**Kick-off: standing reception humanoid, female form**

Hotels, museums and showrooms ask us for a life-size female android that stands beside the desk. It greets visitors, speaks with a lifelike face, turns, bows, points the way, waves and shakes hands. It does not walk. We build each one to order for a single customer, who often wants a different face, hair or colour. Plan for 40 a year.

**Targets**
- Height 1.5 to 1.85 m. Mass at most 55 kg, so that two people can set it down.
- It stands loose on a finished floor, since we may not drill there. Its base is at most 650 mm across.
- It stays upright when a visitor pushes the chest backward with 80 N.
- Each hand carries 0.5 kg at any height the arm reaches. The arm holds a handshake that loads the palm with 35 N. One finger bears 9 N at its tip.
- Shoulders and elbows gesture at 80 degrees a second or faster.
- It works eight hours a day indoors, at 15 to 30 °C.
- Children will touch it, so the moving waist must not trap a finger.
- It has an emergency stop to ISO 13850 on its body. The upper body and head must not drop when power is cut.

**What it connects to**
The customer's desk holds a 24 V supply that gives 31 A (744 W) at most, through a keyed two-pole plug. An Ethernet lead with an RJ45 plug comes from the operator's computer.

**Cost**
Parts and labour should stay below EUR 20,000 a robot, with little money tied up in tooling.

**How we make things**
We are a small robot builder with machining, welding, printing, rubber moulding, painting and electronics benches. Suppliers nearby do castings, plastic moulding, extrusions, sheet metal, gears, springs and plating, and we buy catalogue motion parts.

---

## What the visitor does to it

The push sets the base and the handshake sets the arm. I take 80 N at the top edge of the breastplate, 1,387 mm up: 80 × 1.387 = 111 N m of tipping moment. The palm lies 0.55 m from the shoulder and 0.32 m from the elbow.

The gestures need 37 driven axes: three each in waist and neck, six in each arm, five fingers a hand, and nine in the face. The legs can be rigid.

## Standing loose without tipping

Backward is the weak direction. I estimate the body at 26.3 kg, with its centre near the spine. The moments below are for standing upright with the arms down; leaning fully back with both arms swung back takes about 22 N m off them.

| Steel base | Mass | Standing moment | Verdict |
|---|---|---|---|
| 560 × 8 mm | 15.5 kg | 101 N m | tips below 80 N |
| 560 × 12 mm | 23.2 kg | 122 N m | tips below 80 N when leaning back: about 100 N m |
| 650 × 8 mm | 20.8 kg | 136 N m | about 114 N m leaning back, only 3% in hand |
| 650 × 10 mm | 26.0 kg | 153 N m | taken: about 131 N m leaning back, for 35% more floor where visitors stand |

The plate's centre lies 55 mm ahead of the spine, which leaves 270 mm from the spine to its rear edge. Painted steel could mark a finished floor, so the plate still needs a thin rubber sheet beneath.

Each leg is a 32 × 5 mm steel tube in two lengths, joined by a knee block. At the foot each tube takes half of 80 N × 1.357 m, or 54 N m. Over a section modulus of 2,500 mm³ that is 22 MPa, under a tenth of S235's yield. Strength is ample; the size is there for stiffness.

## A waist that holds when power is cut

| Choice | Taken | Rejected, and why |
|---|---|---|
| Waist lean | cross with two self-locking screw actuators | two rotary drives: 24 N m rated against 28 needed, and they let go without power |
| Arm joints | our own drives in three sizes | complete actuators: 12 at about EUR 1,000 take over half the budget |
| Covers | printed and painted | moulded: some 40 tools at EUR 5,000 add EUR 5,000 a robot in the first year |

The 28 N m is a 15° bow with both arms held out and loaded. The actuators pitch the waist when they run together and roll it when they run apart. Full pitch with full roll uses about 21 of their 26 mm of stroke each way. The neck repeats this at a smaller size.

Soft silicone skirts close the sides of the waist and fold round a finger. Hoods at front and rear are hollowed to a ball about the cross, so their gaps should stay within 6 mm as it leans.

## Twelve drives from one pattern

Sizes 11, 14 and 17 are 44, 54 and 64 mm across. Each has a frameless motor, a 100:1 strain wave reducer with a crossed-roller output bearing, and a driver with encoder. All share one rotor shaft and one bearing type, so the shaft runs to 480 a year. At 90°/s the motor turns at 1,500 rpm.

| Axis | Needed | Available |
|---|---|---|
| Waist pitch | 28 N m | 2 × 620 N × 39.5 mm = 49 N m, leaning back |
| Neck roll | under 1.5 N m (1.5 kg at 0.1 m) | 2.6 N m at 25° |
| Shoulder pitch | 2.5 kg × 9.81 × 0.28 m + 0.5 kg × 9.81 × 0.55 m = 9.6 N m; 26 N m in a handshake | 24 N m, 54 peak |
| Shoulder abduction | 9.6 N m with the arm level, as when the waist rolls | 10 N m |
| Elbow, arm twist | 3.3 N m with 0.5 kg | 5 N m, 11 peak |
| Wrist | 35 N × 0.07 m = 2.5 N m | 3.6 N m peak |
| Finger | up to 136 N on its screw for 9 N at the tip (estimate) | 300 N held |

The link masses are estimates. Waist yaw (24 N m), neck yaw and forearm twist (5 N m each) carry little weight and mainly accelerate what they turn.

The shoulder bracket's shank is 28 × 8 mm, but beside the screw heads and dowel of its flange the section modulus falls to about 150 mm³. With the arm straight forward, a handshake and the arm's weight bring 26 N m: 26,000 / 150 mm³ = 173 MPa. That is well under half of 7075's yield strength, about 500 MPa, for a single load. Fatigue at the edges of the holes isn't worked out; the bracket for the larger drive has to be sized for it.

## Hands and face that feel alive

Each finger is a module with a screw actuator. It pushes the first segment, and a crossed link curls the tip with it. Two screws hold the module on the palm.

Nine micro servos move the eyes, lids, jaw, brows and mouth corners. Ten magnet pairs hold the face skin. Half of each skin magnet's height sits in the skin and half in a skull socket, so the skin cannot slide.

## Made forty times, each a little different

| Pieces | Material | Process |
|---|---|---|
| Floor, pelvis and chest plates | S235 | laser cut, drilled |
| Leg posts; heel pads | S235 | sawn tube; turned; welded |
| Waist cheeks | S235 | milled |
| Knee blocks, waist cross, ears and deck, chest base, shoulder mounts, neck cross, head plate | 6061 | milled |
| Knee cheeks | 5052 | laser cut |
| Arm brackets | 7075 | milled |
| Drive housings, end shields | 6061 | turned |
| Rotor shafts, waist spacers | stainless 303 | turned |
| Covers; frames of neck, head, forearm and hand | PA12 | powder printed |
| Eyeballs, lids, teeth | resin | resin printed |
| Skins, waist skirts | silicone | pressed in moulds |
| Small links | stainless 304 | laser cut |
| Boards | FR4 | four layers |

Printing asks for open hollows, so that powder gets out, and for bearing seats drilled or reamed afterwards. The shin is printed in two lengths to fit our powder chamber. Milled brackets have a 3 mm radius in their inside corners. Skins are parted at wrist, knuckles and jaw so that their cores draw.

We buy reducers, motors, driver boards, actuators, servos, bearings, cameras, computer, loudspeakers and wig. Another colour changes only paint and pigment, and other hair only the wig. A new face can keep the skull but needs its own skin mould.

## One cord in, many joints out

The supply cord and Ethernet lead climb behind the left leg, through glands in the pelvis plate, with slack behind the waist. A power board on the back fuses each size of core that leaves it, and no plug fits another rail's socket. Supply and CAN then run from drive to drive. Loops cross the elbows outside the covers.

The feeds add up to almost 31 A and the drives' peaks go beyond it, so the controller limits the drives. The stop button's two contacts each drop one of two relays in series; the controller stays on.

## Building it, and getting back in

1. Weld the pelvis and heels; bolt up the legs on the floor plate.
2. Build the drives on the bench. Bearings are pressed on the shaft before its encoder magnet is bonded.
3. Fit the waist, then the chest between its two plates.
4. Build the arms outward from the shoulder, then the head.
5. Lay the cables, test the stop, and fit skins, wig and the remaining covers.

The back cover comes off by four screws and exposes fuses and plugs. The face is slower: its cords are bonded in, and the chin is bedded in adhesive.

## Check against the memo

| Target | Verdict |
|---|---|
| Height 1.5 to 1.85 m | met: 1,681 mm |
| Mass 55 kg | to be weighed: 52.3 kg on the estimate, and about 53 kg with the larger arm drives, at some 0.4 kg more an arm |
| Base 650 mm | 650 mm as drawn, the most allowed: the plate must be made slightly smaller, to leave room for cutting tolerance and paint |
| Push 80 N | met by calculation: upright with the arms down it has (26.3 × 0.270 + 26.0 × 0.325) × 9.81 = 153 N m, and leaning fully back with both arms swung back about 153 − 22 = 131, against 111 N m. It is not to be leant on |
| 0.5 kg a hand | to be tested: abduction has about 4% in hand |
| Handshake 35 N | missed: the elbow yields at about 29 N. A larger drive there would take most of abduction's margin. The elbow must take size 14, whose 36 N m peak covers 35 N × 0.32 m plus 1.7 N m of forearm, and abduction size 17 (24 N m); this costs mass, current, a wider shoulder and a slightly longer arm, so that each drive clears the next |
| Fingertip 9 N | to be tested: actuators this small often give 50 to 70 N of push, so try a sample first |
| 80°/s | met by rating: 90°/s at the shoulder, 120°/s at the elbow |
| Eight hours, 15 to 30 °C | to be tested: with all six hand drives at full load in 45 °C inside air, the hand board's converter is estimated just above its 150 °C limit, so it can't hold that load for long. The board therefore holds the six to 2.0 A together instead of 2.8 A, enough for the wrist and two fingers at full load. The other fingers wait, which slows the grip, and closed fingers rest on their screws. If the heat falls with the current, the converter reaches about 45 + 105 × 2.0 / 2.8 = 120 °C. A hot hand could hurt someone, so this is tested before release. The motors' heat under their shells and the screw actuators' duty over a full day have yet to be worked out |
| No trapped finger at the waist | to be tested with a probe: the small child's one (IEC 61032) is 5.6 mm thick and could enter a 6 mm gap, so the hoods must first sit closer |
| Stop to ISO 13850 | to be tested: the yellow ground behind the button isn't in the model yet, and the relay circuit must be shown to reach performance level c |
| Body and head stay up | met by the actuators' rating: their screws lock, under 28 N m / (2 × 39.5 mm) = 354 N at the waist against 620 N, and 1.5 N m / (2 × 16.3 mm) = 46 N at the neck against 80 N. Waist and neck yaw have no brakes and may turn. The arms have none either and sink at an estimated 25°/s; whether the memo allows that is still to be asked, and if not, their drives need brakes |
| 24 V, 31 A | to be tested: depends on the controller's limit, which the larger arm drives will reach sooner |
| EUR 20,000 | not costed; own drives and printed covers serve it. Parts, labour and the skins' moulds must be priced before release |

The model below still has the smaller arm drives. The larger ones need new brackets, covers and cable ways at shoulder and elbow, which have to be worked out. This holds up its release, as the memo asks for the 35 N handshake.

design.py (build123d, millimetres) builds the pieces and their assembly, and ends with product, the parts list, where each made piece names the folder of its shop programs. Part 1 of 5:

FILE: design.py
"""Standing reception android: 37 driven axes under silver shells and silicone skins. It faces -y; its left is +x."""
import math
from collections import namedtuple
from contextlib import contextmanager
from functools import cache
from itertools import combinations

from build123d import *


X, Y, Z = Vector(1, 0, 0), Vector(0, 1, 0), Vector(0, 0, 1)
LEFT, RIGHT = SIDES = 1, -1
FAR = 400  # reach of a cutting body
HERE = Location()

# ---- Stance and pose
PLATE_D, PLATE_T, PLATE_Y = 650, 10, -45
PLATE_BREAK = 0.5  # chamfer on both edges of its rim
SPINE_Y = 10
WAIST_Z, SHOULDER_Z, NECK_Z = 1105, 1372, 1462
SHOULDER_X, UPPER_ARM, FOREARM = 162, 232, 250
NECK_Y, HEAD_TURN = -2, -11
# Arm angles from hanging: pitch forward, abduction, twist inward, elbow, pronation
ARM_POSE = {RIGHT: (-20, 17, 3, 83, -2), LEFT: (-2, 19, 24, 71, -2)}
WRIST_REST, WRIST_SWING = -20, 35  # both hands rest bent back, as their skins are moulded, and swing equally far each way from there
CAP_LIFT = {RIGHT: 2, LEFT: 2.4}

# ---- Printed shells and their thread-forming screws
LEG_WALL, WALL, THIN_WALL, SEAM, INSERT_D = 3, 2.5, 2, 0.6, 4
FACET = 0.8  # depth of a sunk panel or seam
LAND = 1  # left where a screw's well runs out of a printed wall at a flat angle
BOSS_D, PILOT_D, CLEAR_D, WELL_D, WELL_FLOOR = 9, 2.3, 3.3, 6.4, 3
SMALL_PILOT_D, SMALL_CLEAR_D = 1.7, 2.5
CLEARANCE = {2: 2.4, 2.5: 2.9, 3: 3.4, 4: 4.5, 5: 5.5, 8: 9, 12: 13.5}
PITCH = {2: 0.4, 2.5: 0.45, 3: 0.5, 4: 0.7, 5: 0.8, 6: 1, 8: 1.25, 12: 1.75}
PRESS, JOURNAL_FIT, SLIP, BOND = 0.01, 0.006, 0.04, 0.05  # interference of a bearing's seat and journal; clearance of a spigot; gap of a bonded seat
CLOSE_FIT, PIN_GRIP = 0.02, 0.03  # clearance of a motor's spigots and of its bearings in their seats; interference of the neck cross's pins

# ---- Leg frame
POST_D, POST_WALL, POST_LEAN, POST_Y, HEEL_X = 32, 5, 7, 24, 193
PAD_D, PAD_H, HEEL_SCREW = 38, 20, 12
PELVIS_Z, PELVIS_T = 922, 8
KNEE_AT, KNEE_H, KNEE_WEB, KNEE_BOLT, KNEE_BOLT_D = 555, 96, 8, 26, 8
KNEE_OUTLINE, KNEE_SOCKET_D, KNEE_WAY_D = [(21, -52), (31, -40), (31, 22), (23, 32)], POST_D + 0.3, 20
KNEE_GROOVES, KNEE_GROOVE = (-12, 0, 12), (4, 2)  # between the ribs down its front; width and depth
KNEE_CHEEK, KNEE_CHEEK_T, KNEE_CHEEK_HOLE = [(20, -39), (29, -30), (15, -23), (17, -12), (38, -11), (38, 20)], 4, (5, (0, -4))  # along the leg and y
LEG = Pos(HEEL_X, POST_Y, PLATE_T + PAD_H) * Rot(0, -POST_LEAN, 0)
HIP_AT = (PELVIS_Z - PLATE_T - PAD_H) / math.cos(math.radians(POST_LEAN))
TOE_SCREW, TETHER_PLUG_D, TETHER_WAY = (189, -62), 24, (-0.6, 0.8, 0)
Lead = namedtuple("Lead", "d clip plug gland thread")  # its places on the floor plate, on the floor and in the pelvis plate
LEADS = {"Tether": Lead(10, (150, 160), (120, 343), (-8, 58), 20), "Network": Lead(5.5, (128, 160), (92, 333), (18, 58), 12)}
GLANDS = {20: (10.2, 27.7, 27, 27), 12: (6, 17.3, 16.7, 22)}  # by thread: bore, across corners, cap, height

# ---- Leg shells. Rows: z, x from, x to, y from, y to, fullness in front, fullness behind
SHOE = [(PLATE_T, 160, 218, -119, 48, 1.6, 4), (21, 157, 219, -118, 49, 1.6, 4), (36, 157, 219, -92, 51, 1.7, 4), (58, 158, 218, -60, 55, 1.8, 3.2),
        (88, 157, 216, -41, 61, 1.8, 2.5), (115, 155, 211, -28, 56, 1.9, 2.3), (145, 154, 205, -19, 48, 2, 2.4), (175, 152, 200, -15, 46, 2, 2.6)]
SHOE_ARCH = [(-44, 0), (-40, 14), (-20, 34), (-6, 56), (1, 54), (1, 0)]
ANKLE_EYE, ANKLE_EYE_D = (2, 127), 16  # round window on each side, under the shin's point
SHIN = [(116, 147, 221, -32, 64, 2, 2.3), (160, 147, 213, -29, 56, 2, 2.4), (220, 144, 204, -20, 51, 1.9, 2.3), (260, 140, 202, -16, 53, 1.8, 2.2),
        (300, 134, 203, -14, 63, 1.8, 2.1), (340, 126, 204, -15, 77, 1.7, 2.1), (380, 116, 205, -22, 84, 1.7, 2.1), (420, 106, 202, -32, 83, 1.6, 2.1),
        (460, 96, 198, -45, 77, 1.6, 2.1), (500, 86, 193, -59, 72, 1.6, 2.2), (540, 77, 184, -74, 69, 1.6, 2.4), (572, 74, 180, -84, 68, 1.6, 2.5)]
SHIN_TOP, SHIN_FOOT = [(-100, 554), (-40, 547), (20, 538), (100, 532)], [(-100, 172), (-50, 172), (-12, 158), (4, 126), (24, 124), (100, 140)]
SHIN_GUARD, GUARD_T = [(102, 560), (156, 560), (161, 500), (158, 424), (147, 424), (116, 496)], 1.5
SHIN_SHIELD = [(112, 570), (146, 570), (147, 530), (136, 508), (119, 526)]  # facet sunk in the guard's top
SHIN_SPLIT, SHIN_JOINT, SHIN_RIBS = 23, 340, ((236, 21.5), (480, 27))  # seams; height of each clamping rib and its screws' distance from the post
THIGH = [(562, 72, 183, -46, 70, 2.3, 2.4), (620, 72, 175, -51, 69, 2.1, 2.4), (660, 68, 173, -53, 70, 2, 2.2), (700, 61, 177, -58, 73, 2, 2.1),
         (740, 54, 183, -65, 79, 2, 2), (780, 45, 187, -71, 84, 2, 2), (820, 36, 188, -75, 87, 2, 2), (860, 33, 187, -75, 88, 2, 2),
         (900, 35, 183, -70, 89, 2, 2), (936, 42, 176, -62, 87, 2, 2)]
THIGH_TOP = [(20, 822), (48, 822), (76, 850), (97, 896), (110, 920), (128, 903), (160, 880), (200, 866)]
THIGH_FOOT = [(-90, 630), (-44, 625), (-16, 604), (14, 568), (30, 572), (110, 606)]
THIGH_PANEL = [(-52, 870), (-57, 820), (-52, 770), (-32, 716), (-12, 696), (30, 692)]
THIGH_SPLIT, THIGH_RIBS, LEG_SEAM, RIB_T = 23, ((672, 27), (790, 27)), 2.4, 4

# ---- Pelvis covers
HIP = [(860, 10, 191, -79, 93, 2.2, 2.1), (915, 10, 187, -74, 95, 2.3, 2.1), (975, 10, 174, -63, 92, 2.5, 2.2), (1035, 10, 150, -50, 78, 2.7, 2.4),
       (1092, 10, 119, -34, 56, 2.9, 2.7)]
HIP_FRONT = [(210, 870), (162, 887), (133, 909), (112, 932), (106, 990), (97, 1046), (108, 1060), (110, 1084), (210, 1084)]
HIP_BEVEL, HIP_CLIP = [(138, 905), (150, 915), (130, 942), (122, 992), (112, 1042), (118, 1056), (100, 1056), (90, 1046), (105, 925)], (12, 34, 878, 892)  # sunk along its front edge; y and z
HIP_SCREWS = [(92, -10), (92, 58)]
BELLY = [(930, 28, -35, 70, -24, 70, 50, 44, 78), (985, 32, -53, 76, -26, 76, 52, 46, 80), (1040, 34, -64, 78, -30, 78, 50, 46, 76),
         (1052, 32, -60, 75, -30, 75, 48, 45, 72), (1062, 35, -70, 77, -34, 77, 48, 45, 72), (1082, 35, -70, 76, -35, 76, 46, 44, 70)]
BELLY_PANEL, BELLY_CHEVRON = [(22, 976), (29, 1036)], [(74, 1078), (52, 1078), (33, 1067)]  # raised on its front; seam round its top band
SKIRT, SKIRT_T, SKIRT_SQUEEZE = [(1088, 28, -56, 60, -31, 60, 40, 34, 63), (1136, 38, -78, 72, -34, 74, 40, 44, 74)], 2.5, 0.5
SKIRT_WINDOW, SKIRT_NOTCH = (33, -24, 68), [(26, 1080), (14, 1120)]  # half width and both y of the way through its top; x and z of the notch before the waist bearing
STRIP_W, STRIP_T, STRIP_BOSS_D = 11, 7, 6.5
BELLY_SPLIT, BELLY_SCREWS, SKIRT_SCREWS = 20, [(62, -14), (56, 46)], [(52, 30), (52, -10)]
BELT = [((33, -56, 970), (29, -40, 915)), ((68, -44, 1018), (54, -38, 956)), ((94, -22, 1016), (92, -26, 970))]  # upper and lower edge at each crease
BELT_SLOT = [(72, 1003), (87, 1003), (87, 999), (82, 999), (82, 978), (78, 978), (78, 999), (72, 999)]
GROIN = [(911, 28, -38, 30, -24), (880, 22, -17, 26, 0), (848, 13, 8, 16, 22)]
HIP_BOSS, HIP_BOSS_WAY, HIP_BOSS_D = (57, -38, 924), (0.15, -0.98, -0.05), 42
UNDER_SCREWS, LINER_SCREWS = [(0, 26), (0, 37)], [(50, 6), (50, 26)]
LINER = [(806, 54, 150, -34, 70, 2.4, 2.4), (850, 42, 156, -36, 72, 2.6, 2.4), (890, 38, 156, -32, 72, 2.8, 2.4), (930, 36, 152, -28, 72, 2.8, 2.4)]
SEAT = [(862, -62, 62, 10, 84, 3, 3), (900, -96, 96, 0, 102, 3, 3), (960, -110, 110, 0, 106, 3, 3.2), (1020, -106, 106, 0, 96, 3, 3.2), (1056, -100, 100, 0, 88, 3, 3.2)]
SEAT_SCREWS = [(34, 66), (-34, 66)]
SEAT_EDGE = [(74, 900), (74, 944), (79, 958), (81, 972), (80, 990), (74, 1030), (74, 1060)]  # y and z where its sides end in a land
RIB_BELT = [((36, -95, 1148), (36, -97, 1128)), ((41, -94, 1146), (42, -97, 1121)), ((64, -68, 1170), (68, -68, 1130)), ((84, -14, 1172), (82, -14, 1137)),
            ((80, 36, 1172), (78, 36, 1138)), ((46, 76, 1166), (46, 76, 1138))]
RIB_HEADS = [(28, 1142), (28, 1134)]  # screw heads on its front
RIB_SCREWS, RIB_FOOT = [(65, 10), (-65, 10)], 6

# ---- Chest covers. Rows: z, then x and y of the centre line, the crease, the flank and the side
BREAST = [(1172, 0, -112, 42, -108, 58, -88, 68, -48), (1205, 0, -125, 52, -117, 79, -88, 94, -38), (1235, 0, -132, 62, -121, 97, -87, 114, -32),
          (1270, 0, -135, 66, -123, 105, -88, 126, -30), (1300, 0, -127, 62, -117, 103, -85, 126, -30), (1322, 0, -111, 50, -107, 95, -81, 120, -30),
          (1346, 0, -82, 32, -88, 76, -74, 104, -30), (1371, 0, -60, 37, -71, 68, -62, 92, -28), (1392, 0, -50, 48, -57, 68, -50, 87, -26)]
BREAST_EDGE_Y, BREAST_TOP, LIP_FOOT, LIP_SEAM = -37, 1387, 1177, 1236
BREAST_FLANK = [(60, 1280), (100, 1309), (140, 1322), (140, 1230), (60, 1230)]  # sunk under a crease from the grille to the armpit
LIP_BEVEL = 7  # sunk along the lip's lower edge
NECKLINE = [(27, 1371), (38, 1379), (47, 1388)]
GRILLE_TOP = [(0, 1301), (38, 1299), (64, 1288), (81, 1268), (88, 1246)]
GRILLE_FOOT = [(80, 1236), (56, 1232), (30, 1229), (0, 1228)]
GRILLE_Y, GRILLE_R, GRILLE_OUTLINE = -121, 134, [(60, 1225), (84, 1233), (91, 1246), (89, 1291), (66, 1294), (40, 1301)]
MESH_PITCH, MESH_CELL = (11, 7), [(2.4, -2.4), (4.4, 0), (2.4, 2.4)]
BREAST_POSTS, LIP_POSTS, GRILLE_POSTS, CHEST_POST_D = (72, 1316), (42, 1200), (82, 1286), 12
SPEAKER_AT, SPEAKER_D, SPEAKER_SCREW = (47, -93, 1267), 44, 26
BACK = [(1196, -100, 100, -70, 89, 3, 3), (1230, -113, 113, -80, 93, 3, 3.2), (1290, -121, 121, -80, 96, 3, 3.4), (1350, -122, 122, -70, 92, 3, 3.6),
        (1395, -118, 118, -60, 78, 3, 3.8), (1420, -104, 104, -50, 64, 3, 3.8)]
BACK_SIDE = [(-33, 1238), (-33, 1276), (0, 1272), (40, 1290), (56, 1336), (58, 1416), (120, 1416), (120, 1214), (56, 1200), (30, 1200), (0, 1226)]
FIN_PAD, FIN_POCKET = [(12, 1228), (22, 1242), (52, 1242), (52, 1204), (31, 1204)], [(26, 1226), (30, 1233), (45, 1233), (45, 1211), (35, 1211)]  # raised on each rib plate
FLANK = [((92, -32, 1228), (70, -32, 1180)), ((98, 5, 1222), (76, 5, 1178)), ((92, 40, 1204), (73, 38, 1180))]  # upper and lower edge at each crease
FLANK_FOOT, FLANK_FOOT_T, FLANK_SCREWS = [(57, 1180), (50, 1196), (50, 1216), (54, 1228)], 3, [(59, 1222), (54, 1209)]
BACK_POSTS = [(72, 1360), (66, 1246)]
COLLAR_FRONT = [(52, -42, 1396), (119, -35, 1396), (64, -2, 1433)]  # three corners of its sloping face
COLLAR = [(119, 1415), (64, 24, 1436), (119, 24, 1417), (56, 54, 1418), (115, 54, 1404), (56, 54, 1388), (119, 54, 1388), (54, -36, 1388), (119, -34, 1388)]
COLLAR_RECESS = [(66, 1403), (106, 1403), (106, 1409), (71, 1421)]

# ---- Arm shells, about the shoulder centre with the arm hanging, but the cuff about the elbow
SHOULDER_SHELL = [(-100, -34, 34, -38, 38, 2.9, 2.9), (-60, -35, 35, -40, 40, 3, 3), (-25, -35, 35, -41, 41, 3, 3), (0, -35, 35, -41, 41, 3, 3),
                  (14, -31, 31, -40, 40, 3, 3), (25, -22, 22, -37, 37, 2.8, 2.8), (32, -9, 9, -27, 27, 2.6, 2.6)]
ARM_SHELL = [(-212, -29, 29, -30, 30, 2.5, 2.5), (-180, -30, 30, -30, 30, 2.5, 2.5), (-140, -32, 32, -33, 33, 2.4, 2.4), (-101, -34, 34, -36, 36, 2.4, 2.4)]
ARM_SHELL_END, ELBOW_ARCH = -207, (21, -176)
ARCH_LAND = [(-10, ARM_SHELL_END), (-29, -183)]  # y and z where the flanks of the arch end in a land
CUFF = [(-103, -32, 32, -32, 32, 2, 2, 0), (-90, -33, 33, -33, 33, 2.1, 2.1, 0), (-60, -33, 33, -31, 34, 2.4, 2.4, 0), (-20, -29, 29, -28, 37, 2.6, 2.6, 0),
        (12, -22, 22, -24, 42, 2.6, 2.6, 0)]
RING_SCREW, RING_EAR, RING_SEAT, CUFF_SEAM = 36, 5, 4.5, -88
LATCH_RIBS, LATCH_W = (-91, -94.5, -98), 20  # across the cuff's outer seam
CUFF_SIDE = [(-50, -56), (-14, -50), (14, -44), (27, -24), (37, 8), (50, 8)]  # about the elbow
CAP = [(-40, 20, 73), (46, 26, 19), (53, 20, -52), (-40, 47, 42), (24, 47, 2), (38, 40, -52), (-40, 47, -52)]
CAP_SIDE = [(-24, 80), (-24, 10), (-28, -2), (-26, -15), (-14, -21), (-11, -4), (-2, 3), (16, -4), (34, -46), (80, -46), (80, 80)]
CAP_SEAM, CAP_HEAD = [(-30, 19), (0, 2), (0, 3.4), (-30, 20.4)], (-20, -8)  # over its inner lobe; the screw head on that lobe
CAP_PIN, CAP_PIN_D, CAP_POST_W, CAP_NOTCH = (-13, 47), 3, 32, [(9, -50), (6, -42)]
CAP_FOOT_T, BUSH_D, BUSH_FLANGE = 4, 6, (9, 1)
SPRING_WIRE, SPRING_D, SPRING_TURNS, SPRING_PITCH, SPRING_LEG, SPRING_LEGS_AT = 0.8, 4.8, 7, 0.9, 12, (-43, 9)  # legs' angles under the inward level

Drive = namedtuple("Drive", "d gear pilot out out_pcd out_screw case_pcd stator plate rated peak")
DRIVES = {11: Drive(44, 16, 28, 25, 18, 3, 36, 32, 5, 5, 11), 14: Drive(54, 19, 35, 32, 22, 4, 45, 38, 5, 10, 36), 17: Drive(64, 22, 43, 40, 28, 4, 54, 50, 8, 24, 54)}
RATIO, HEAD_ROOM, SPIGOT_D = 100, 4, 10
SHAFT_D, ROTOR_SEAT_D, MAGNET_D, MAGNET_H, MAGNET_SEAT_D = 6, 8, 4, 2, 4.05
BEARINGS = {"686": (6, 13, 5, 8.2), "698": (8, 19, 6, 11.5)}  # bore, outside, width, inner ring
# Depths behind the reducer: the motor's room, the winding in it with 1 mm of air at each end, and its iron
ROOM_AT, STATOR_AT, IRON_AT, IRON_END, STATOR_END, ROOM_END = 5, 6, 8, 16, 18, 19
# Then housing, shield flange, rear bearing, wave spring, shaft, shield, board on its spacers, cap
HOUSING_END, FLANGE_END, BEARING_END, SPRING_END, SHAFT_END, SHIELD_END, DRIVER_AT, DRIVER_END, CAP_END = 21, 24, 24, 25, 25.5, 26, 27.5, 28.7, 34
SHAFT_NOSE, HOUSING_SPIGOT, LIP_D, LEAD_HOLE_D = 8.5, 1.5, 10, 4
NOSE_AT, NOSE_D, NOSE_FLAT = 2.5, 5, 2  # the wave generator's shoulder, its bore, and the flat from the axis
WAVE_SPRING, WAVE_SPRING_FREE = (12.6, 10.2, 0.2), 1.8  # outside, bore, strip
SOCKETS, SOCKET_H = {11: (9, 5, 10), 14: (13.5, 5, 13), 17: (13.5, 11, 19)}, 5  # each driver's way in and way on: width, y from, y to
DOWEL_LENGTH, DOWEL_DEPTH = 10, 5.5
SLEEVE_BUSH = 3.2, 4.5, 5, 6.4, 1  # under each screw in a nylon flange: bore, outside, length, flange, its thickness

Bracket = namedtuple("Bracket", "driver driven reach offset width disc thick rib")
BRACKET_T, BRACKET_R, INSIDE_R, SHANK_W, ELBOW_FACE, RIB_SHORT = 5, 7, 3, 28, 17, 26  # the screws' heads bear at BRACKET_T
COUNTERBORE = {3: 6, 4: 8}
BRACKETS = {"Shoulder yoke": Bracket(17, 14, 18, 44, 44, 44, BRACKET_T, 0), "Shoulder bracket": Bracket(14, 11, 80, -27, SHANK_W, 35, 8, 0),
            "Arm bone": Bracket(11, 11, ELBOW_FACE, 143, SHANK_W, SHANK_W, BRACKET_T, 5), "Elbow bracket": Bracket(11, 11, 77, -26, SHANK_W, 40, 8, 0)}

CROSS_W, CROSS_T, CHEEK_T, CHEEK_IN, CHEEK_R, CHEEK_BORE = 41, 16, 10, 21, 16, 16
TRUNNION, TRUNNION_FIT, TRUNNION_HEAD, TRUNNION_THREAD = (8, 14), 0.01, (11, 3), (6, 11)  # the shoulder screws in the bearings: diameters and lengths
WAIST_SPACER_H = CHEEK_IN + CHEEK_T - BEARINGS["698"][2] - CROSS_W / 2
WAIST_SPACER = [(CHEEK_BORE - 0.6, 0), (CHEEK_BORE - 0.6, WAIST_SPACER_H - 1), (TRUNNION_HEAD[0], WAIST_SPACER_H - 1), (TRUNNION_HEAD[0], WAIST_SPACER_H)]
WAIST_SPACER_BORE, CHEEK_DOWEL_D, CHEEK_DOWEL_GRIP, CHEEK_DOWEL_X, DOWEL_FLOAT = 8.1, 4, 0.02, 9, 0.5  # the second dowel floats so far each way in its slot
CHEEK_H, CHEEK_SCREW_X, ROD_FOOT, ROD_ARM = WAIST_Z - PELVIS_Z - PELVIS_T, 18, -153, 42
EAR_W, EAR_H, EAR_SCREW = 44, 31, 14
GUARD_OUTLINE = [(-CHEEK_IN, 4), (-40, 4), (-40, 12), (-33, 27), (-33, EAR_H), (-CHEEK_IN, EAR_H)]  # y and z from the middle of the cross
GUARD_ROOM_D, GUARD_ARCH, GUARD_WINDOW_D, GUARD_SCREW, GUARD_SINK = 74, (37, 7.5), 25, (15, -25), 3  # the arch's width, and how far a cheek rises in it
CHEEK_OUTLINE = [(16, 0), (20, -132), (31, -145), (31, -CHEEK_H)]
CHEEK_YS = [SPINE_Y + s * (CHEEK_IN + CHEEK_T / 2) for s in (-1, 1)]
DECK_T, DECK_W, DECK_L = 8, 140, 60
DECK_TOP = WAIST_Z + EAR_H + DECK_T
PELVIS_OUTLINE, GLAND_PITCH, POST_VENT_D = [(30, -31), (70, -24), (104, -20), (104, 68), (50, 74)], 1.5, 14
Jack = namedtuple("Jack", "length ball bore reach eye eye_w case_d case_from case_to rod_d stroke motor")
WAIST_JACK = Jack(math.hypot(ROD_FOOT, ROD_ARM - CHEEK_IN - CHEEK_T / 2), 12, 5, 10, 18, 5, 26, 24, 112, 10, 26, (28, 74))  # its motor and driver stand beside the screw

# ---- Chest frame
CHEST_T, CHEST_GAP, BASE_W, MOUNT_T, MOUNT_R, MOUNT_SCREW, BASE_SCREW = 4, 72, 80, 8, 34, 20, 30
CHEST_FRONT, CHEST_BACK = SPINE_Y - CHEST_GAP / 2, SPINE_Y + CHEST_GAP / 2
CHEST_FOOT, CHEST_TOP, MOUNT_X = DECK_TOP + HEAD_ROOM, 1400, 106
BASE_CLOCK, MOUNT_CLOCK = Rot(0, 0, 90), Rot(0, 0, 180)  # how the drives stand on the base and on the shoulder mounts
CHEST_OUTLINE = [(40, CHEST_FOOT - 1), (40, 1182), (54, 1196), (90, 1276), (90, 1318), (116, 1340), (116, CHEST_TOP), (66, CHEST_TOP), (44, 1364)]
CHEST_WINDOWS, WINDOW_D, COVER_WAY_D = [(64, 1274), (-64, 1274)], 22, 8
BOARD_Z, BOARD_HOLES, SPACER_H, UNIT_SCREW_X, BRAKE_Z = 1250, (58, 49), 5, 40, 1346  # holes as on a Raspberry Pi
POWER_BOARD, HEAD_BOARD, HAND_BOARD, BOARD_T, BOARD_R = (112, 100), (48, 62), (34, 56), 1.6, 2
VOLTS, SERVO_VOLTS, DRIVE_AMPS = 24, 7.4, 31
POWER_BOARD_Z, POWER_BOARD_HOLE = 1258, (51, 45)
# The power board's sockets, seen from behind: place, and the way that the plug comes from
POWER_SOCKETS = {"24 V in": (-31, -41, -Y), "left arm": (-46, 30, -X), "right arm": (46, 30, X), "waist": (34, -40, -Y), "brake resistor": (28, 42.5, Z), "stop button": (-2, 45, Z),
                 "neck": (-49, 7.5, Z), "controller": (-49, -3, Z), "amplifier": (-49, -14, Z), "head": (48, 7.5, Z), "converter": (46.5, -4, Z)}
SOCKET_PEGS, PEG_AHEAD, MAIN_FUSE = {"left arm": (-5.7, 5.7), "right arm": (-5.7, 5.7), "waist": (0,)}, 3, (-6, -33)  # locating pegs across a socket, and toward its mouth
HEAD_BOARD_HOLES, HAND_BOARD_HOLES = [(-20, -27), (20, -27), (-20, 27), (20, 27)], [(0, 24), (0, -24)]
CAMERA_D, CAMERA_Z, STOP_D, STOP_AT, STOP_PANEL = 8, 1284, 16, (70, 86, 1325), 5

# ---- Neck. Its skin, then what it hides
SKIN, STRETCH = 2.5, 0.4  # silicone of Shore 00-30, and how far its rims and sockets are stretched
NECK = [(1360, -84, 84, -56, 64, 2.4, 2.2), (1385, -70, 70, -49, 60, 2.4, 2.2), (1408, -55, 55, -47, 57, 2.2, 2.1), (1430, -47, 47, -45, 51, 2, 2),
        (1455, -41, 41, -43, 44, 2, 2), (1475, -40, 40, -42, 42, 2, 2)]
NECK_HEM = [(-70, 1364), (-34, 1364), (-34, 1398), (-20, 1409), (70, 1409)]
NECK_CROSS, NECK_CROSS_T, NECK_PIN, NECK_PIN_END, NECK_CHEEK, NECK_CHEEK_R = 17, 10, (5, 10), 14, (9.6, 14.5), 6.5
NECK_BUSH, POST_CHEEK_W, FORK_CHEEK_W = (5.04, 7, 4, 11, 1), 18, 22  # bore, outside, length, flange, its thickness; the cheeks at their roots
NECK_ROD, NECK_FOOT, NECK_SCREW, NECK_TOP, NECK_SPINDLE_D = (18, 22), 1318, 20, 1490, 6
NECK_JACK = Jack(172, 8, 3, 5.5, 13, 3, 16, 14, 132, 6, 20, None)  # motor, gears and driver lie in line behind the screw
NECK_LUG = NECK_ROD[0] - NECK_JACK.reach

# ---- Head, about the neck's axis. Rows: z, half width, front, widest at, back, fullness in front
HEAD = [(1448, 8, -81, -72, -58, 2), (1451, 17, -88, -63, -40, 2), (1459, 30, -93, -47, -12, 2), (1472, 43, -95, -31, 26, 2), (1487, 53, -97, -22, 50, 2.1),
        (1505, 61, -97, -16, 65, 2.2), (1525, 66, -96, -14, 74, 2.3), (1556, 69, -93, -14, 77, 2.4), (1580, 69, -94, -14, 75, 2.4), (1600, 67, -93, -15, 68, 2.35),
        (1620, 62, -87, -17, 56, 2.2), (1640, 50, -73, -19, 38, 2.1), (1654, 34, -56, -20, 18, 2), (1662, 15, -36, -20, -3, 2)]
CONTOURS = [(23, 1557, 14, 11, -4.5), (33, 1520, 19, 20, 3.5), (0, 1460, 13, 9, 1.2), (0, 1472, 13, 4, -1.2), (19, 1487, 5, 6, -1)]  # x, z, spread across, spread up, height
FEATURES = [(8.5, 1515, 4.5, 4, 4.5), (4.5, 1491.5, 7.5, 3.6, 4), (3.5, 1481.5, 8.5, 4.4, 3.6), (0, 1500, 10, 7, 0.5)]  # nostril wings and lips
NOSE = [(1505, 0, 7), (1509, 2.5, 7), (1512, 8, 7), (1516, 13.5, 7), (1520, 14.5, 7), (1526, 12.5, 6.5), (1535, 8.5, 6.5), (1546, 4.5, 6.5), (1557, 2, 7), (1574, 0, 8)]  # z, height, spread
MOUTH_Z, MOUTH_W, MASK_EDGE, MASK_TOP = 1487, 17, -16, 1650
EYE, EYE_D, IRIS_D, LID_R, LID_EDGE, LID_TRIM_D = Vector(32, -70, 1556), 30, 14, (15.5, 16.4), 19, 13
EYE_OPENING = [(-14.5, -2), (-11, 5.8), (0, 8.6), (10, 7), (15, 2)], [(15, 2), (9, -4.4), (0, -6.4), (-8, -5.2), (-14.5, -2)]
WIG = [(1454, -90, 90, -90, 78, 2.3, 2.2), (1474, -96, 96, -98, 86, 2.3, 2.2), (1515, -97, 97, -104, 89, 2.3, 2.2), (1555, -93, 93, -106, 87, 2.3, 2.1),
       (1590, -85, 85, -107, 79, 2.25, 2.05), (1622, -73, 73, -101, 63, 2.15, 2), (1648, -57, 57, -86, 42, 2, 2), (1667, -38, 38, -65, 20, 2, 2), (1678, -18, 18, -42, -1, 2, 2),
       (1681, -5, 5, -28, -16, 2, 2)]
FRINGE_Z, WIG_OPENING, STRANDS = 1580, [(53, 1440), (57, 1500), (58, 1550), (54, 1574), (44, 1579)], 36
SKIN_MAGNETS = [(0, 1636), (0, 1548), (34, 1614), (36, 1524), (78, 1592), (78, 1516)]  # degrees round from the nose, and z
SKIN_MAGNET, SKIN_POCKET, MAGNET_FLOOR = (8, 2), 1, 1.2  # diameter and height; how deep the upper one lies in the skin; the skull under the lower one
# Face mechanism: places are y and z
WEB_X, HEAD_PLATE_D, FLOOR_T = (22, 25), 60, 4
HEAD_FLOOR = NECK_TOP + HEAD_ROOM + DRIVES[11].plate
FRAME_SCREWS, SKULL_SCREWS, REAR_SCREWS = [(0, -26), (13, 22.5), (-13, 22.5)], [(0, -75, 1597), (13, -78, 1503), (-13, -78, 1503)], [(0, 35, 1510), (0, 35, 1596)]
WEB = [(35, HEAD_FLOOR), (35, 1602), (14, 1622), (-71, 1622), (-71, 1593), (-44, 1593), (-35, 1578), (-35, 1564), (-26, 1562), (-26, 1533), (-76, 1533), (-76, HEAD_FLOOR)]
LID_SERVO, BROW_SERVO, CORNER_SERVO, JAW_SERVO = (-20, 1570), (-58, 1608), (-58, 1523), (-38, 1509)
BROW_PAD, CORNER_PAD, CHIN_PAD, CHIN_PAD_SIZE = (32.5, -80, 1584), (24, -82, 1490), (0, -85, 1470), (28, 10)
CHIN_STUD_X, CHIN_STUD = 7, [(4, -1), (4, 2), (5.6, 2), (5.6, 3), (3, 4.5)]
CRANK, LID_LEVER_LEAN, CRADLE_PIN, PAN_SERVO, CRADLE_DECK = 20, 25, (35, 3.5), (-3, 23), (2, 5)
FACE_LINK = math.hypot(LID_SERVO[0] - EYE.Y, LID_SERVO[1] - EYE.Z)
TILT_SERVO = EYE.Y + CRADLE_PIN[0] + CRANK, EYE.Z + CRADLE_PIN[1] + FACE_LINK
HEAD_BOARD_AT = (0, 39, 1553)
Servo = namedtuple("Servo", "length width below above axis holes spline pivot")
MICRO_TORQUE, SHORT_CRANK, EYE_BOSS, BRIDGE_Y, BRIDGE_SCREWS = (0.2, 0.4), 12, (7, 5), (-75, -71), [(-9, 1597), (9, 1597)]
MICRO_SERVO, WRIST_SERVO = Servo(23, 10, 15, 5, 6, 28, 4, 2), Servo(35, 15, 22, 8, 9, 42, 5, 3)
SPLINE_TEETH, SPLINE_DEPTH = 20, 0.25
LEVER_T, LEVER_EYE, LINK_T, PIVOT_D, PLAY = 3, 7, 2, 3, 0.2
INSERTS = {2: (3, 3)}  # under the pivot screws, by thread: outside and length
CORD_SWING, BRIDGE_HALF = (-20, 25), 5.3
LID_EAR, LID_BORE, LID_PIN, LID_PIN_HEAD = (8.7, 14.1), 3.06, 12, (5, 1)  # the ear is reamed, and runs between the cradle and the head of its pin

# ---- Forearm and hand: the palm faces -x, the thumb -y. Skin rows run from the elbow, then from the wrist
HAND_SKIN, WRIST_BEND, WRIST_SEAM = 1.8, (12, -22), 13
SLEEVE = [(-104, -29.5, 29.5, -29.5, 29.5, 2, 2), (-130, -28.5, 28.5, -29.5, 29.5, 2, 2), (-170, -24, 24, -28, 28, 2.2, 2.2), (-210, -20, 20, -25.5, 25.5, 2.4, 2.4),
          (-245, -18.5, 18.5, -25.5, 25.5, 2.6, 2.6), (-263, -20, 17, -29, 28, 2.6, 2.6), (-285, -21, 15, -36, 36, 2.9, 2.9), (-315, -16, 13.5, -40, 40, 3.2, 3.2),
          (-336, -14, 13, -40, 39, 3.2, 3.2), (-348, -11, 10, -38, 31, 3, 2.6), (-355, -6, 5, -31, 18, 2.4, 2.2)]
LONG, SHORT = (38, 41), (28, 29)  # first segment, and the rest to the tip
FINGERS = {"thumb": ((-17, -44, -58), -48, SHORT), "index": ((0, -27, -88), -5, LONG), "middle": ((0, -9, -91), 0, LONG), "ring": ((0, 9, -88), 4, LONG),
           "little": ((0, 27, -81), 10, SHORT)}  # knuckle, fan angle, segments
FINGER_ROOT, TIP_STUD = (-1, 0.6, 8), 5.6  # along, toward the back, half width
THUMB_ROOT = [(-54, 0, 6), (-48, 0.5, 9), (-41, 1.5, 11.8), (-30, 2, 14), (-14, 1.8, 12.6), (0, 0.8, 10.8), (5, 0, 10.2), (11, -1.2, 9.2)]
NAIL = [(-13, 2.4, 3), (-11, 1.3, 4.2), (-4, -0.5, 4.2), (-1, -0.5, 3.2)]  # from the tip
CURL, TIP_CURL = 10, 12
# Hand mechanism
WRIST_SERVO_Z, WRIST_CRANK, WRIST_LEVER, WRIST_PIN, HAND_BOARD_Z, SKIN_SEAT = -188, 6.5, 10, (4, 30), -145, (-104, -112)
WRIST_EAR, WRIST_EAR_D, WRIST_EAR_W, WRIST_BUSH = (10, 15), 11, 8.4, (4.04, 5.5, 5, 9, 0.75)  # the ear's faces; bore, outside, length, flange, its thickness
WRIST_SPAN, WRIST_SHANK = math.hypot(FOREARM + WRIST_SERVO_Z, WRIST_LEVER - WRIST_CRANK), 3  # the link, and its width where it passes the horn's screw
LINK_WAY = (4.4, 12.2)  # its slot in the collar, from the middle
FINGER_PIN, LINK_PIN, PIN_PLAY, LINK_ARM, PUSH_Z, SWING = 2, 1.5, 0.03, 4, 6.2, 40  # every running eye is reamed
HORN_ARM, HORN_LEAN, COUPLER, HUB_D, PUSHER_TAIL = 7, 30, 6, 6, 17
HEEL_LEAN, HEEL_R, OVERRUN = 62, 6.4, 2  # the first segment's heel lands on the base just past the open end of its travel
SLIT, BONE_X, BONE_BELLY, FORK_X, FINGER_LINK_T = 0.9, 3, (18, 21), 5, 1.2
FINGER_CASE, FINGER_SCREWS, FINGER_FLOOR, PALM_T = (10, -42, -12, -3, 9), (-18, -34), -5.5, 3
PALM_RING, PALM_PAD, PALM_WAY_D, THUMB_SLOT = (-37, -24), -68, 4.4, 21  # a way to each screw head; the one behind the thumb is an open slot so far


# ---------------------------------------------------------------- Features
def rod(d, start, end):
    start, end = Vector(start), Vector(end)
    return Solid.make_cylinder(d / 2, (end - start).length, Plane(start, z_dir=end - start))


def peg(d, at, way, length, back=0):
    """A cylinder from `back` behind a point to `length` along a direction."""
    at, way = Vector(at), Vector(way).normalized()
    return rod(d, at - way * back, at + way * length)


def block(x0, x1, y0, y1, z0, z1):
    return Solid.make_box(abs(x1 - x0), abs(y1 - y0), abs(z1 - z0), Plane((min(x0, x1), min(y0, y1), min(z0, z1))))


def ball(d, at=(0, 0, 0)):
    return Pos(at) * Rot(0, 0, 80) * Solid.make_sphere(d / 2, angle1=-90)


def prism(outline, along, lo=-FAR, hi=FAR, r=0):
    """An outline in the other two coordinates, extruded along x, y or z. A list within it is a smooth run; r rounds its corners."""
    spot = lambda p: Vector(*p[:"xyz".index(along)], lo, *p["xyz".index(along):])
    runs = [[spot(p) for p in run] if isinstance(run, list) else [spot(run)] for run in outline]
    edges = [Edge.make_spline(run) for run in runs if len(run) > 1]
    edges += [Edge.make_line(a[-1], b[0]) for a, b in zip(runs, runs[1:] + runs[:1]) if (a[-1] - b[0]).length > 1e-6]
    face = Face(Wire(edges))
    return Solid.extrude(face.fillet_2d(r, face.vertices()) if r else face, dict(x=X, y=Y, z=Z)[along] * (hi - lo))


def bar(spots, along, lo, hi):
    """A lever: round eyes (u, v, diameter) joined one to the next by their tangents."""
    point = lambda u, v, w: (*(u, v)[:"xyz".index(along)], w, *(u, v)["xyz".index(along):])
    parts = [rod(d, point(u, v, lo), point(u, v, hi)) for u, v, d in spots]
    for (u0, v0, d0), (u1, v1, d1) in zip(spots, spots[1:]):
        heading, spread = math.atan2(v1 - v0, u1 - u0), math.acos((d0 - d1) / 2 / math.hypot(u1 - u0, v1 - v0))
        corner = lambda u, v, d, s: (u + d / 2 * math.cos(heading + s * spread), v + d / 2 * math.sin(heading + s * spread))
        parts.append(prism([corner(u0, v0, d0, 1), corner(u1, v1, d1, 1), corner(u1, v1, d1, -1), corner(u0, v0, d0, -1)], along, lo, hi))
    return parts[0].fuse(*parts[1:]).clean()


def turned(profile):
    """A profile of (diameter, z) revolved about z."""
    return Solid.revolve(Face(Wire.make_polygon([(d / 2, 0, z) for d, z in profile])), 360, Axis.Z)


def well(bore, floor, d):
    """A screw's hole through a floor, and the way to its head."""
    return turned([(0, -1), (bore, -1), (bore, floor), (d, floor), (d, 100), (0, 100)])


def screw_head(at, way, d=5):
    """The groove round a flush screw's head, and its socket: printed with the cover."""
    face = Plane(Vector(at), z_dir=way)
    return face * turned([(d, -FACET), (d + 1.6, -FACET), (d + 1.6, 2), (d, 2)]), face * prism(circle_of(0.55 * d, 6, 0), "z", -1.2, 2)


def both(half):
    """Half an outline and its mirror image, as one loop."""
    return [*half, *((-p[0], *p[1:]) for p in reversed(half) if p[0])]


def pairs(*spots):
    return [(s * u, v) for u, v in spots for s in SIDES]


def level(spots, z):
    return [(x, y, z) for x, y in spots]


def upright(spots, y):
    return [(x, y, z) for x, z in spots]


def upright_holes(d, spots, z0, z1):
    return [rod(d, (x, y, z0), (x, y, z1)) for x, y in spots]


def circle_of(pcd, count=4, start=45):
    return [(pcd / 2 * math.cos(a := math.radians(start + 360 * k / count)), pcd / 2 * math.sin(a)) for k in range(count)]


def grow(*solids):
    for solid in solids:
        add(solid)


def cut(*solids):
    add(list(solids), mode=Mode.SUBTRACT)


def keep(solid):
    add(solid, mode=Mode.INTERSECT)


def common(a, b):
    return Compound((a & b).solids())


def hollow(room, *left):
    """Takes out the room inside a shell, but for the ribs and bosses that stand in it."""
    cut(room.cut(*left) if left else room)


def handed(part, side):
    return part if side == LEFT else part.mirror(Plane.YZ)


def eased(rows, step=14):
    """Rows at even steps, on curves that pass through the given ones and never overshoot them."""
    spans = [math.hypot(b[0] - a[0], max(abs(v - u) for u, v in zip(a[1:], b[1:]))) for a, b in zip(rows, rows[1:])]
    rates = [[(v - u) / h for u, v in zip(a, b)] for a, b, h in zip(rows, rows[1:], spans)]
    slopes = [rates[0], *([2 * p * q / (p + q) if p * q > 0 else 0 for p, q in zip(a, b)] for a, b in zip(rates, rates[1:])), rates[-1]]
    count, out = max(round(sum(spans) / step), 6), []
    for i in range(count + 1):
        s, k = i * sum(spans) / count, 0
        while k < len(spans) - 1 and s > spans[k]:
            s, k = s - spans[k], k + 1
        t, h = s / spans[k], spans[k]
        out.append([(1 + 2 * t) * (1 - t) ** 2 * a + t * (1 - t) ** 2 * h * p + t * t * (3 - 2 * t) * b + t * t * (t - 1) * h * q
                    for a, b, p, q in zip(rows[k], rows[k + 1], slopes[k], slopes[k + 1])])
    return out


def oval(z, x0, x1, y0, y1, front=2, back=2, mid=None, count=24, start=3):
    """Points round one row: fullness 2 is an ellipse, less is keeled, more is squarer; it is widest at y = mid."""
    mid, points = (y0 + y1) / 2 if mid is None else mid, []
    for k in range(count):
        c, s = math.cos(a := 2 * math.pi * (k + start) / count), math.sin(a)
        n = back if s > 0 else front
        r = (abs(c) ** n + abs(s) ** n) ** (-1 / n)
        points.append(Vector((x0 + x1) / 2 + (x1 - x0) / 2 * c * r, mid + (y1 - mid if s > 0 else mid - y0) * s * r, z))
    return points


def sunk(grid, depth, most=2.2):
    """Level sections, each point moved in so that the new surface lies `depth` under the old."""
    if not depth:
        return grid
    out = []
    for k, ring in enumerate(grid):
        below, above, moved = grid[max(k - 1, 0)], grid[min(k + 1, len(grid) - 1)], []
        for i, p in enumerate(ring):
            normal = (ring[(i + 1) % len(ring)] - ring[i - 1]).cross(above[i] - below[i]).normalized()
            level = Vector(normal.X, normal.Y, 0)
            moved.append(p - level.normalized() * depth * min(1 / level.length, most))
        out.append(moved)
    return out


def lofted(grid, creases=()):
    """A smooth solid through rings of points; a crease runs along each numbered point."""
    def section(ring):
        if not creases:
            return Wire([Edge.make_spline(ring, periodic=True, parameters=list(range(len(ring) + 1)))])
        runs = [(ring + ring)[a:b + 1] for a, b in zip(creases, [*creases[1:], creases[0] + len(ring)])]
        return Wire([Edge.make_spline(run, parameters=list(range(len(run)))) for run in runs])
    return Solid.make_loft([section(ring) for ring in grid])


def limb(rows, depth=0, step=26, start=3):
    """The body through a table of rows, or the body that lies `depth` under its surface."""
    return lofted(sunk([oval(*row, start=start) for row in eased(rows, step)], depth))


def ruled(sections):
    return Solid.make_loft([Wire.make_polygon(points) for points in sections], ruled=True)


def faceted(points, depth=0):
    """The convex body on a set of corners, its faces moved in by `depth`."""
    points, seen = [Vector(p) for p in points], []
    middle = sum(points, Vector()) / len(points)
    body = Pos(middle) * block(-FAR, FAR, -FAR, FAR, -FAR, FAR)
    for a, b, c in combinations(points, 3):
        if (normal := (b - a).cross(c - a)).length < 1e-6:
            continue
        normal = normal.normalized() * (1 if normal.dot(a - middle) > 0 else -1)
        if all(normal.dot(p - a) < 1e-6 for p in points) and all((normal - n).length > 1e-6 for n in seen):
            seen.append(normal)
            body = body.split(Plane(a - normal * depth, z_dir=normal), Keep.BOTTOM)
    return body


def band(creases, wall, centre):
    """A folded strip through pairs of upper and lower corners, thickened toward an upright line."""
    sections = []
    for top, foot in creases:
        inward = Vector(centre[0] - top[0], centre[1] - top[1], 0).normalized() * wall
        sections.append([Vector(top), Vector(foot), Vector(foot) + inward, Vector(top) + inward])
    sides = [Face.make_surface_from_curves(Edge.make_line(a[k - 1], a[k]), Edge.make_line(b[k - 1], b[k])) for a, b in zip(sections, sections[1:]) for k in range(4)]
    return Solid(Shell(sides + [Face(Wire.make_polygon(sections[k])) for k in (0, -1)]))


def mirrored(creases):
    return [tuple((-x, y, z) for x, y, z in pair) for pair in reversed(creases)] + list(creases)


def shell_screw(gap):
    return 13 if gap > SEAM else 9.5


def well_mouths(rows, screws, front):
    """Where a screw's well runs out through the flank of a sleeve, it is opened sideways down to a flat land."""
    outward, mouths = -Y if front else Y, []
    for x, _, z in screws:
        side = math.copysign(1, x)
        rim = x + side * (WELL_D / 2 + LAND)
        floor = max(at.dot(outward) for at, _ in limb(rows, start=12).find_intersection_points(Axis((rim, 0, z), outward)))
        mouths.append(bar([(x, z, WELL_D), (x + side * 2 * LAND, z, WELL_D)], "y", *sorted((outward.Y * floor, outward.Y * FAR))))
    return mouths


def clamshell(rows, wall, trims, split, gap, ribs, held, screws, front, start=3, raised=(), from_front=0):
    """One half of a sleeve. Its ribs close on `held`; screws go across the seam at y = split, the first `from_front` of them from the front and the others from behind."""
    outward = -Y if front else Y
    with BuildPart() as half:
        grow(limb(rows, start=start), *raised)
        keep(Plane(Y * split + outward * gap / 2, z_dir=outward) * block(-3 * FAR, 3 * FAR, -3 * FAR, 3 * FAR, 0, FAR))
        for trim in trims:
            cut(trim)
        cut(*(Plane(Vector(at) + outward * gap / 2, z_dir=outward) * well(CLEAR_D, WELL_FLOOR, WELL_D) if (k < from_front) == front else peg(PILOT_D, at, outward, shell_screw(gap) - 1, 1)
              for k, at in enumerate(screws)))
        webs = [block(-FAR, FAR, -FAR, FAR, z - RIB_T / 2, z + RIB_T / 2) for z in ribs]
        bosses = [peg(BOSS_D, at, outward, 100, 2) for at in screws]
        hollow(limb(rows, wall, start=start), webs[0].fuse(*webs[1:], *bosses).cut(*held))
    return half.part


# ---------------------------------------------------------------- Leg shells
def on_post(z):
    return HEEL_X - (z - PLATE_T - PAD_H) * math.tan(math.radians(POST_LEAN))


def leg_screws(ribs, split):
    return [(on_post(z) + s * reach, split, z) for z, reach in ribs for s in SIDES]


def post_room(play=0):
    return LEG * rod(POST_D + play, (0, 0, -40), (0, 0, HIP_AT + 40))


@cache
def make_shoe(side=LEFT):
    if side == RIGHT:
        return handed(make_shoe(LEFT), side)
    vault = [(y + dy * WALL, z + dz * WALL) for (y, z), (dy, dz) in zip(SHOE_ARCH, ((-1, 0), (-1, 0.6), (-0.8, 0.8), (-0.5, 1.1), (0.8, 0.8), (0.8, 0)))]
    pad_room = bar([(HEEL_X + x, POST_Y, PAD_D + 2) for x in (0, 2.5)], "z", 0, PLATE_T + PAD_H + 8)  # it slides down the leaning post
    with BuildPart() as shoe:
        add(limb(SHOE, step=16))
        cut(prism(SHOE_ARCH, "x"), post_room(0.6), pad_room, peg(INSERT_D, (*TOE_SCREW, 0), Z, PLATE_T + 9), peg(ANKLE_EYE_D, (0, *ANKLE_EYE), X, FAR))
        keel = [((x0 + x1) / 2, z) for z, x0, x1, *_ in SHOE[1:]]
        cut(prism([*((x - SEAM, z) for x, z in keel), *((x + SEAM, z) for x, z in reversed(keel))], "y", -FAR, 0).cut(limb(SHOE, 0.8, 16)))  # seam along the instep
        hollow(limb(SHOE, WALL, 16), prism(vault, "x"), peg(BOSS_D + 2, (*TOE_SCREW, 0), Z, 80), block(0, FAR, -FAR, FAR, 0, PLATE_T + WALL), block(0, FAR, -FAR, FAR, 168, 180))
    return shoe.part

@cache
def make_shin_shell(front, upper, side=LEFT):
    if side == RIGHT:
        return handed(make_shin_shell(front, upper, LEFT), side)
    trim = prism([*SHIN_TOP, (100, 600), (-100, 600)] if upper else [*SHIN_FOOT, (100, 100), (-100, 100)], "x")
    other = block(-FAR, FAR, -FAR, FAR, SHIN_JOINT, SHIN_JOINT + (-FAR if upper else FAR))
    rib = SHIN_RIBS[upper]
    guard = [common(limb(SHIN, -GUARD_T), prism(SHIN_GUARD, "y", -FAR, 0).cut(prism(SHIN_SHIELD, "y")))] if front and upper else []
    return clamshell(SHIN, LEG_WALL, [other, trim], SHIN_SPLIT, LEG_SEAM, [rib[0]], [post_room()], leg_screws([rib], SHIN_SPLIT), front, raised=guard)


@cache
def make_thigh_shell(front, side=LEFT):
    if side == RIGHT:
        return handed(make_thigh_shell(front, LEFT), side)
    trims = [prism([THIGH_TOP[:5], THIGH_TOP[4:], (200, 960), (20, 960)], "y"), prism([THIGH_FOOT[:4], THIGH_FOOT[3:], (110, 540), (-90, 540)], "x")]
    if front:  # seam round the inner panel, which hangs on the upper rib
        z = THIGH_RIBS[1][0]
        trims.append(prism([THIGH_PANEL, [(y + 2, z + 1.5) for y, z in reversed(THIGH_PANEL)]], "x", 0, 104).cut(block(73, 110, -FAR, FAR, z - RIB_T, z + RIB_T)))
    return clamshell(THIGH, LEG_WALL, trims, THIGH_SPLIT, LEG_SEAM, [z for z, _ in THIGH_RIBS], [post_room()], leg_screws(THIGH_RIBS, THIGH_SPLIT), front)


# ---------------------------------------------------------------- Pelvis covers
PELVIS_TOP = PELVIS_Z + PELVIS_T
FOOT_T = 4


@cache
def make_hip_plate(side=LEFT):
    if side == RIGHT:
        return handed(make_hip_plate(LEFT), side)
    shelf = block(84, FAR, -18, 66, PELVIS_TOP, PELVIS_TOP + FOOT_T)
    with BuildPart() as plate:
        add(limb(HIP))
        grow(common(limb(HIP, -1.5), block(160, FAR, *HIP_CLIP)))
        keep(prism([HIP_FRONT[:4], *HIP_FRONT[4:]], "y").fuse(shelf))
        cut(*upright_holes(CLEARANCE[4], HIP_SCREWS, PELVIS_Z, PELVIS_TOP + 10), prism(HIP_BEVEL, "y", -FAR, -20).cut(limb(HIP, FACET)))
        hollow(limb(HIP, WALL), shelf.fuse(prism([(110, PELVIS_TOP + 1), (220, PELVIS_TOP + 1), (220, 1020)], "y", 22, 25)))
    return plate.part


def belly(rows, depth=0):
    """Eight flats a row: x and y of the front, fore side, hind side and rear corners."""
    return ruled([[(x - math.copysign(depth, x) * (1 if abs(x) > 60 else 0.4), y + depth * lean, z)
                   for x, y, lean in both([(*row[i:i + 2], lean) for i, lean in zip((0, 2, 4, 6), (1, 0.4, -0.4, -1))])] for z, *row in rows])


def make_belly_cover(front):
    """Its rim stays a finger's width under all that is rigid above it, however the waist leans."""
    spots, rim = pairs(BELLY_SCREWS[0 if front else 1]), BELLY[-1][0]
    with BuildPart() as cover:
        add(belly(BELLY))
        if front:
            grow(common(belly(BELLY, -1.2), prism(both(BELLY_PANEL), "y", -FAR, 0)))
            cut(prism([*both(BELLY_CHEVRON), *((x, z + 1.2) for x, z in reversed(both(BELLY_CHEVRON)))], "y", -FAR, 0).cut(belly(BELLY, 0.8)))
        hollow(belly(BELLY, WALL), *(block(x * 0.9, 2 * x, y - 5, y + 5, PELVIS_Z, PELVIS_TOP + 9) for x, y in spots))  # feet
        keep(block(-FAR, FAR, *((-FAR, BELLY_SPLIT) if front else (BELLY_SPLIT + SEAM, FAR)), 0, WAIST_Z))
        cut(*upright_holes(PILOT_D, spots, PELVIS_Z, PELVIS_TOP + 10))
        cut(prism(both([(16, rim - 8), (26, rim + 16)]), "y", -FAR, -40))  # notch before the waist bearing
        cut(*(block(s * 50, s * 68, -70, -18, rim - 12, WAIST_Z) for s in SIDES))  # windows at the actuators' rods
    return cover.part


@cache
def make_waist_skirt(side=LEFT):
    """Hangs under the deck and swings into the belly cover as the waist leans. It is silicone of Shore 30 A, so it folds away from a finger on the cover's rim."""
    if side == RIGHT:
        return handed(make_waist_skirt(LEFT), side)
    top = SKIRT[-1][0]
    with BuildPart() as skirt:
        add(belly(SKIRT))
        hollow(belly(SKIRT, SKIRT_T), block(-FAR, FAR, -FAR, FAR, top - SKIRT_T, top))
        cut(block(-FAR, SEAM / 2, -FAR, FAR, 0, top), block(0, *SKIRT_WINDOW, top - 3, top), prism(both(SKIRT_NOTCH), "y", -FAR, -40))
        cut(*upright_holes(STRIP_BOSS_D + PLAY, SKIRT_SCREWS, top - SKIRT_T, top))
    return skirt.part


def make_skirt_strip():
    """Clamps a skirt under the deck, whose underside is z = 0."""
    face, ends = SKIRT_SQUEEZE - SKIRT_T, [(0, y) for _, y in SKIRT_SCREWS]
    with BuildPart() as strip:
        add(bar([(*end, STRIP_W) for end in ends], "z", face - STRIP_T, face))
        grow(*upright_holes(STRIP_BOSS_D, ends, face, 0))
        cut(*upright_holes(PILOT_D, ends, face - STRIP_T, 0))
    return strip.part


@cache
def make_hip_liner(side=LEFT):
    """Black hip that shows in the thigh's opening."""
    if side == RIGHT:
        return handed(make_hip_liner(LEFT), side)
    with BuildPart() as liner:
        add(limb(LINER))
        keep(block(0, FAR, -FAR, 38, 0, PELVIS_Z))
        hollow(limb(LINER, THIN_WALL), block(0, 57, -4, FAR, PELVIS_Z - FOOT_T, PELVIS_Z))
        cut(*upright_holes(CLEARANCE[4], LINER_SCREWS, PELVIS_Z - FOOT_T, PELVIS_Z))
    return liner.part


def make_belt():
    """Belt, groin plate and the two round bosses."""
    with BuildPart() as belt:
        add(band(mirrored(BELT), 3, (0, 60)))
        grow(ruled([[(x, y, z) for x, y in both([(a, front), (b, rear)])] for z, a, front, b, rear in GROIN]))
        grow(block(-25, 25, -38.5, -32, GROIN[0][0] - 2, PELVIS_Z - 4), block(-11, 11, -34, 43, PELVIS_Z - 12, PELVIS_Z))
        for s in SIDES:
            at, way = Vector(s * HIP_BOSS[0], *HIP_BOSS[1:]), Vector(s * HIP_BOSS_WAY[0], *HIP_BOSS_WAY[1:])
            grow(Plane(at, z_dir=way) * turned([(0, -4), (HIP_BOSS_D, -4), (HIP_BOSS_D, 4), (HIP_BOSS_D - 5, 7), (0, 7)]))
            grow(rod(5, (s * 20, -35.6, 914), at - Z * 10))
            cut(prism([(s * x, z) for x, z in BELT_SLOT], "y"))
        cut(*(Plane((x, y, PELVIS_Z), z_dir=-Z) * well(CLEARANCE[4], FOOT_T, 7.6) for x, y in UNDER_SCREWS))
    return belt.part


def make_seat_cover():
    """Rear of the pelvis."""
    with BuildPart() as cover:
        add(limb(SEAT))
        keep(prism(both([(22, 866), (52, 872), (84, 918), (86, 938), (106, 946), (99, 1020), (92, 1052)]), "y", 60, FAR))
        cut(*(Plane((x, y, PELVIS_Z), z_dir=-Z) * well(CLEARANCE[4], FOOT_T, 8) for x, y in SEAT_SCREWS))
        cut(bar([(*lead.gland, GLANDS[lead.thread][1] + 4) for lead in LEADS.values()], "z", PELVIS_TOP - 90, PELVIS_TOP))  # one notch round both glands
        cut(*(prism([(0, SEAT_EDGE[0][1]), *SEAT_EDGE, (0, SEAT_EDGE[-1][1])], "x", s * 90, s * FAR) for s in SIDES))
        hollow(limb(SEAT, WALL), block(-44, 44, 50, FAR, PELVIS_Z - FOOT_T, PELVIS_Z))
    return cover.part


def make_rib_belt():
    with BuildPart() as belt:
        add(band(mirrored(RIB_BELT), 3, (0, SPINE_Y)))
        for x, y in RIB_SCREWS:
            s = math.copysign(1, x)
            grow(block(x - s * 6, s * 79.5, y - 12, y + 12, DECK_TOP, DECK_TOP + RIB_FOOT))
            cut(block(s * 70, s * 95, -34, -22, 1160, 1165), *(peg(3, (s * 60, -62 + dy, 1163 + dz), (s, -0.4, 0), 30) for dy, dz in ((4, 0), (9, 2), (8, -4))))
        cut(*upright_holes(CLEARANCE[3], RIB_SCREWS, DECK_TOP, DECK_TOP + RIB_FOOT))
        cut(*(groove for at in upright(pairs(*RIB_HEADS), RIB_BELT[0][0][1] - 1) for groove in screw_head(at, -Y, 3.5)))
    return belt.part


# ---------------------------------------------------------------- Chest covers
@cache
def bust(depth=0):
    grid = []
    for z, _, centre, *rest in eased(BREAST, 13):
        crease, flank, side = rest[0:2], rest[2:4], rest[4:6]
        half = [(0, centre), (crease[0] / 2, centre + (crease[1] - centre) / 4), crease, flank, side, (side[0] - 6, 20)]
        grid.append([Vector(x, y, z) for x, y in both([tuple(p) for p in half])])
    return lofted(sunk(grid, depth), creases=(2, 5, 6, 9))


def grille_opening():
    return prism([[(-x, z) for x, z in GRILLE_TOP[:0:-1]] + GRILLE_TOP, GRILLE_FOOT + [(-x, z) for x, z in GRILLE_FOOT[-2::-1]]], "y", -FAR, -60)


def chest_posts(at, d=CHEST_POST_D, length=120):
    """Two posts that stand on the front chest plate."""
    return [peg(d, spot, -Y, length) for spot in upright(pairs(at), CHEST_FRONT - CHEST_T)]


def make_breastplate():
    with BuildPart() as plate:
        add(bust())
        keep(block(-FAR, FAR, -FAR, BREAST_EDGE_Y, LIP_SEAM + SEAM, BREAST_TOP).fuse(*chest_posts(BREAST_POSTS)))
        cut(grille_opening(), prism(both([*NECKLINE, (NECKLINE[-1][0], 1400)]), "y"), *chest_posts(BREAST_POSTS, PILOT_D, 11))
        cut(*(prism([(s * x, z) for x, z in BREAST_FLANK], "y", -FAR, BREAST_EDGE_Y + 1).cut(bust(FACET)) for s in SIDES))
        hollow(bust(WALL), *chest_posts(BREAST_POSTS))
    return plate.part


def make_chest_lip():
    edge = [(-FAR, LIP_FOOT), (-96, LIP_FOOT), (-62, 1212), (BREAST_EDGE_Y, 1228)]
    with BuildPart() as lip:
        add(bust())
        keep(prism([*edge, (BREAST_EDGE_Y, LIP_SEAM - SEAM), (-FAR, LIP_SEAM - SEAM)], "x").fuse(*chest_posts(LIP_POSTS)))
        cut(grille_opening(), *chest_posts(LIP_POSTS, PILOT_D, 11))
        cut(prism([*((y, z + LIP_BEVEL) for y, z in edge), (BREAST_EDGE_Y + 1, LIP_FOOT - 3), (-FAR, LIP_FOOT - 3)], "x").cut(bust(FACET)))
        hollow(bust(WALL), *chest_posts(LIP_POSTS))
    return lip.part
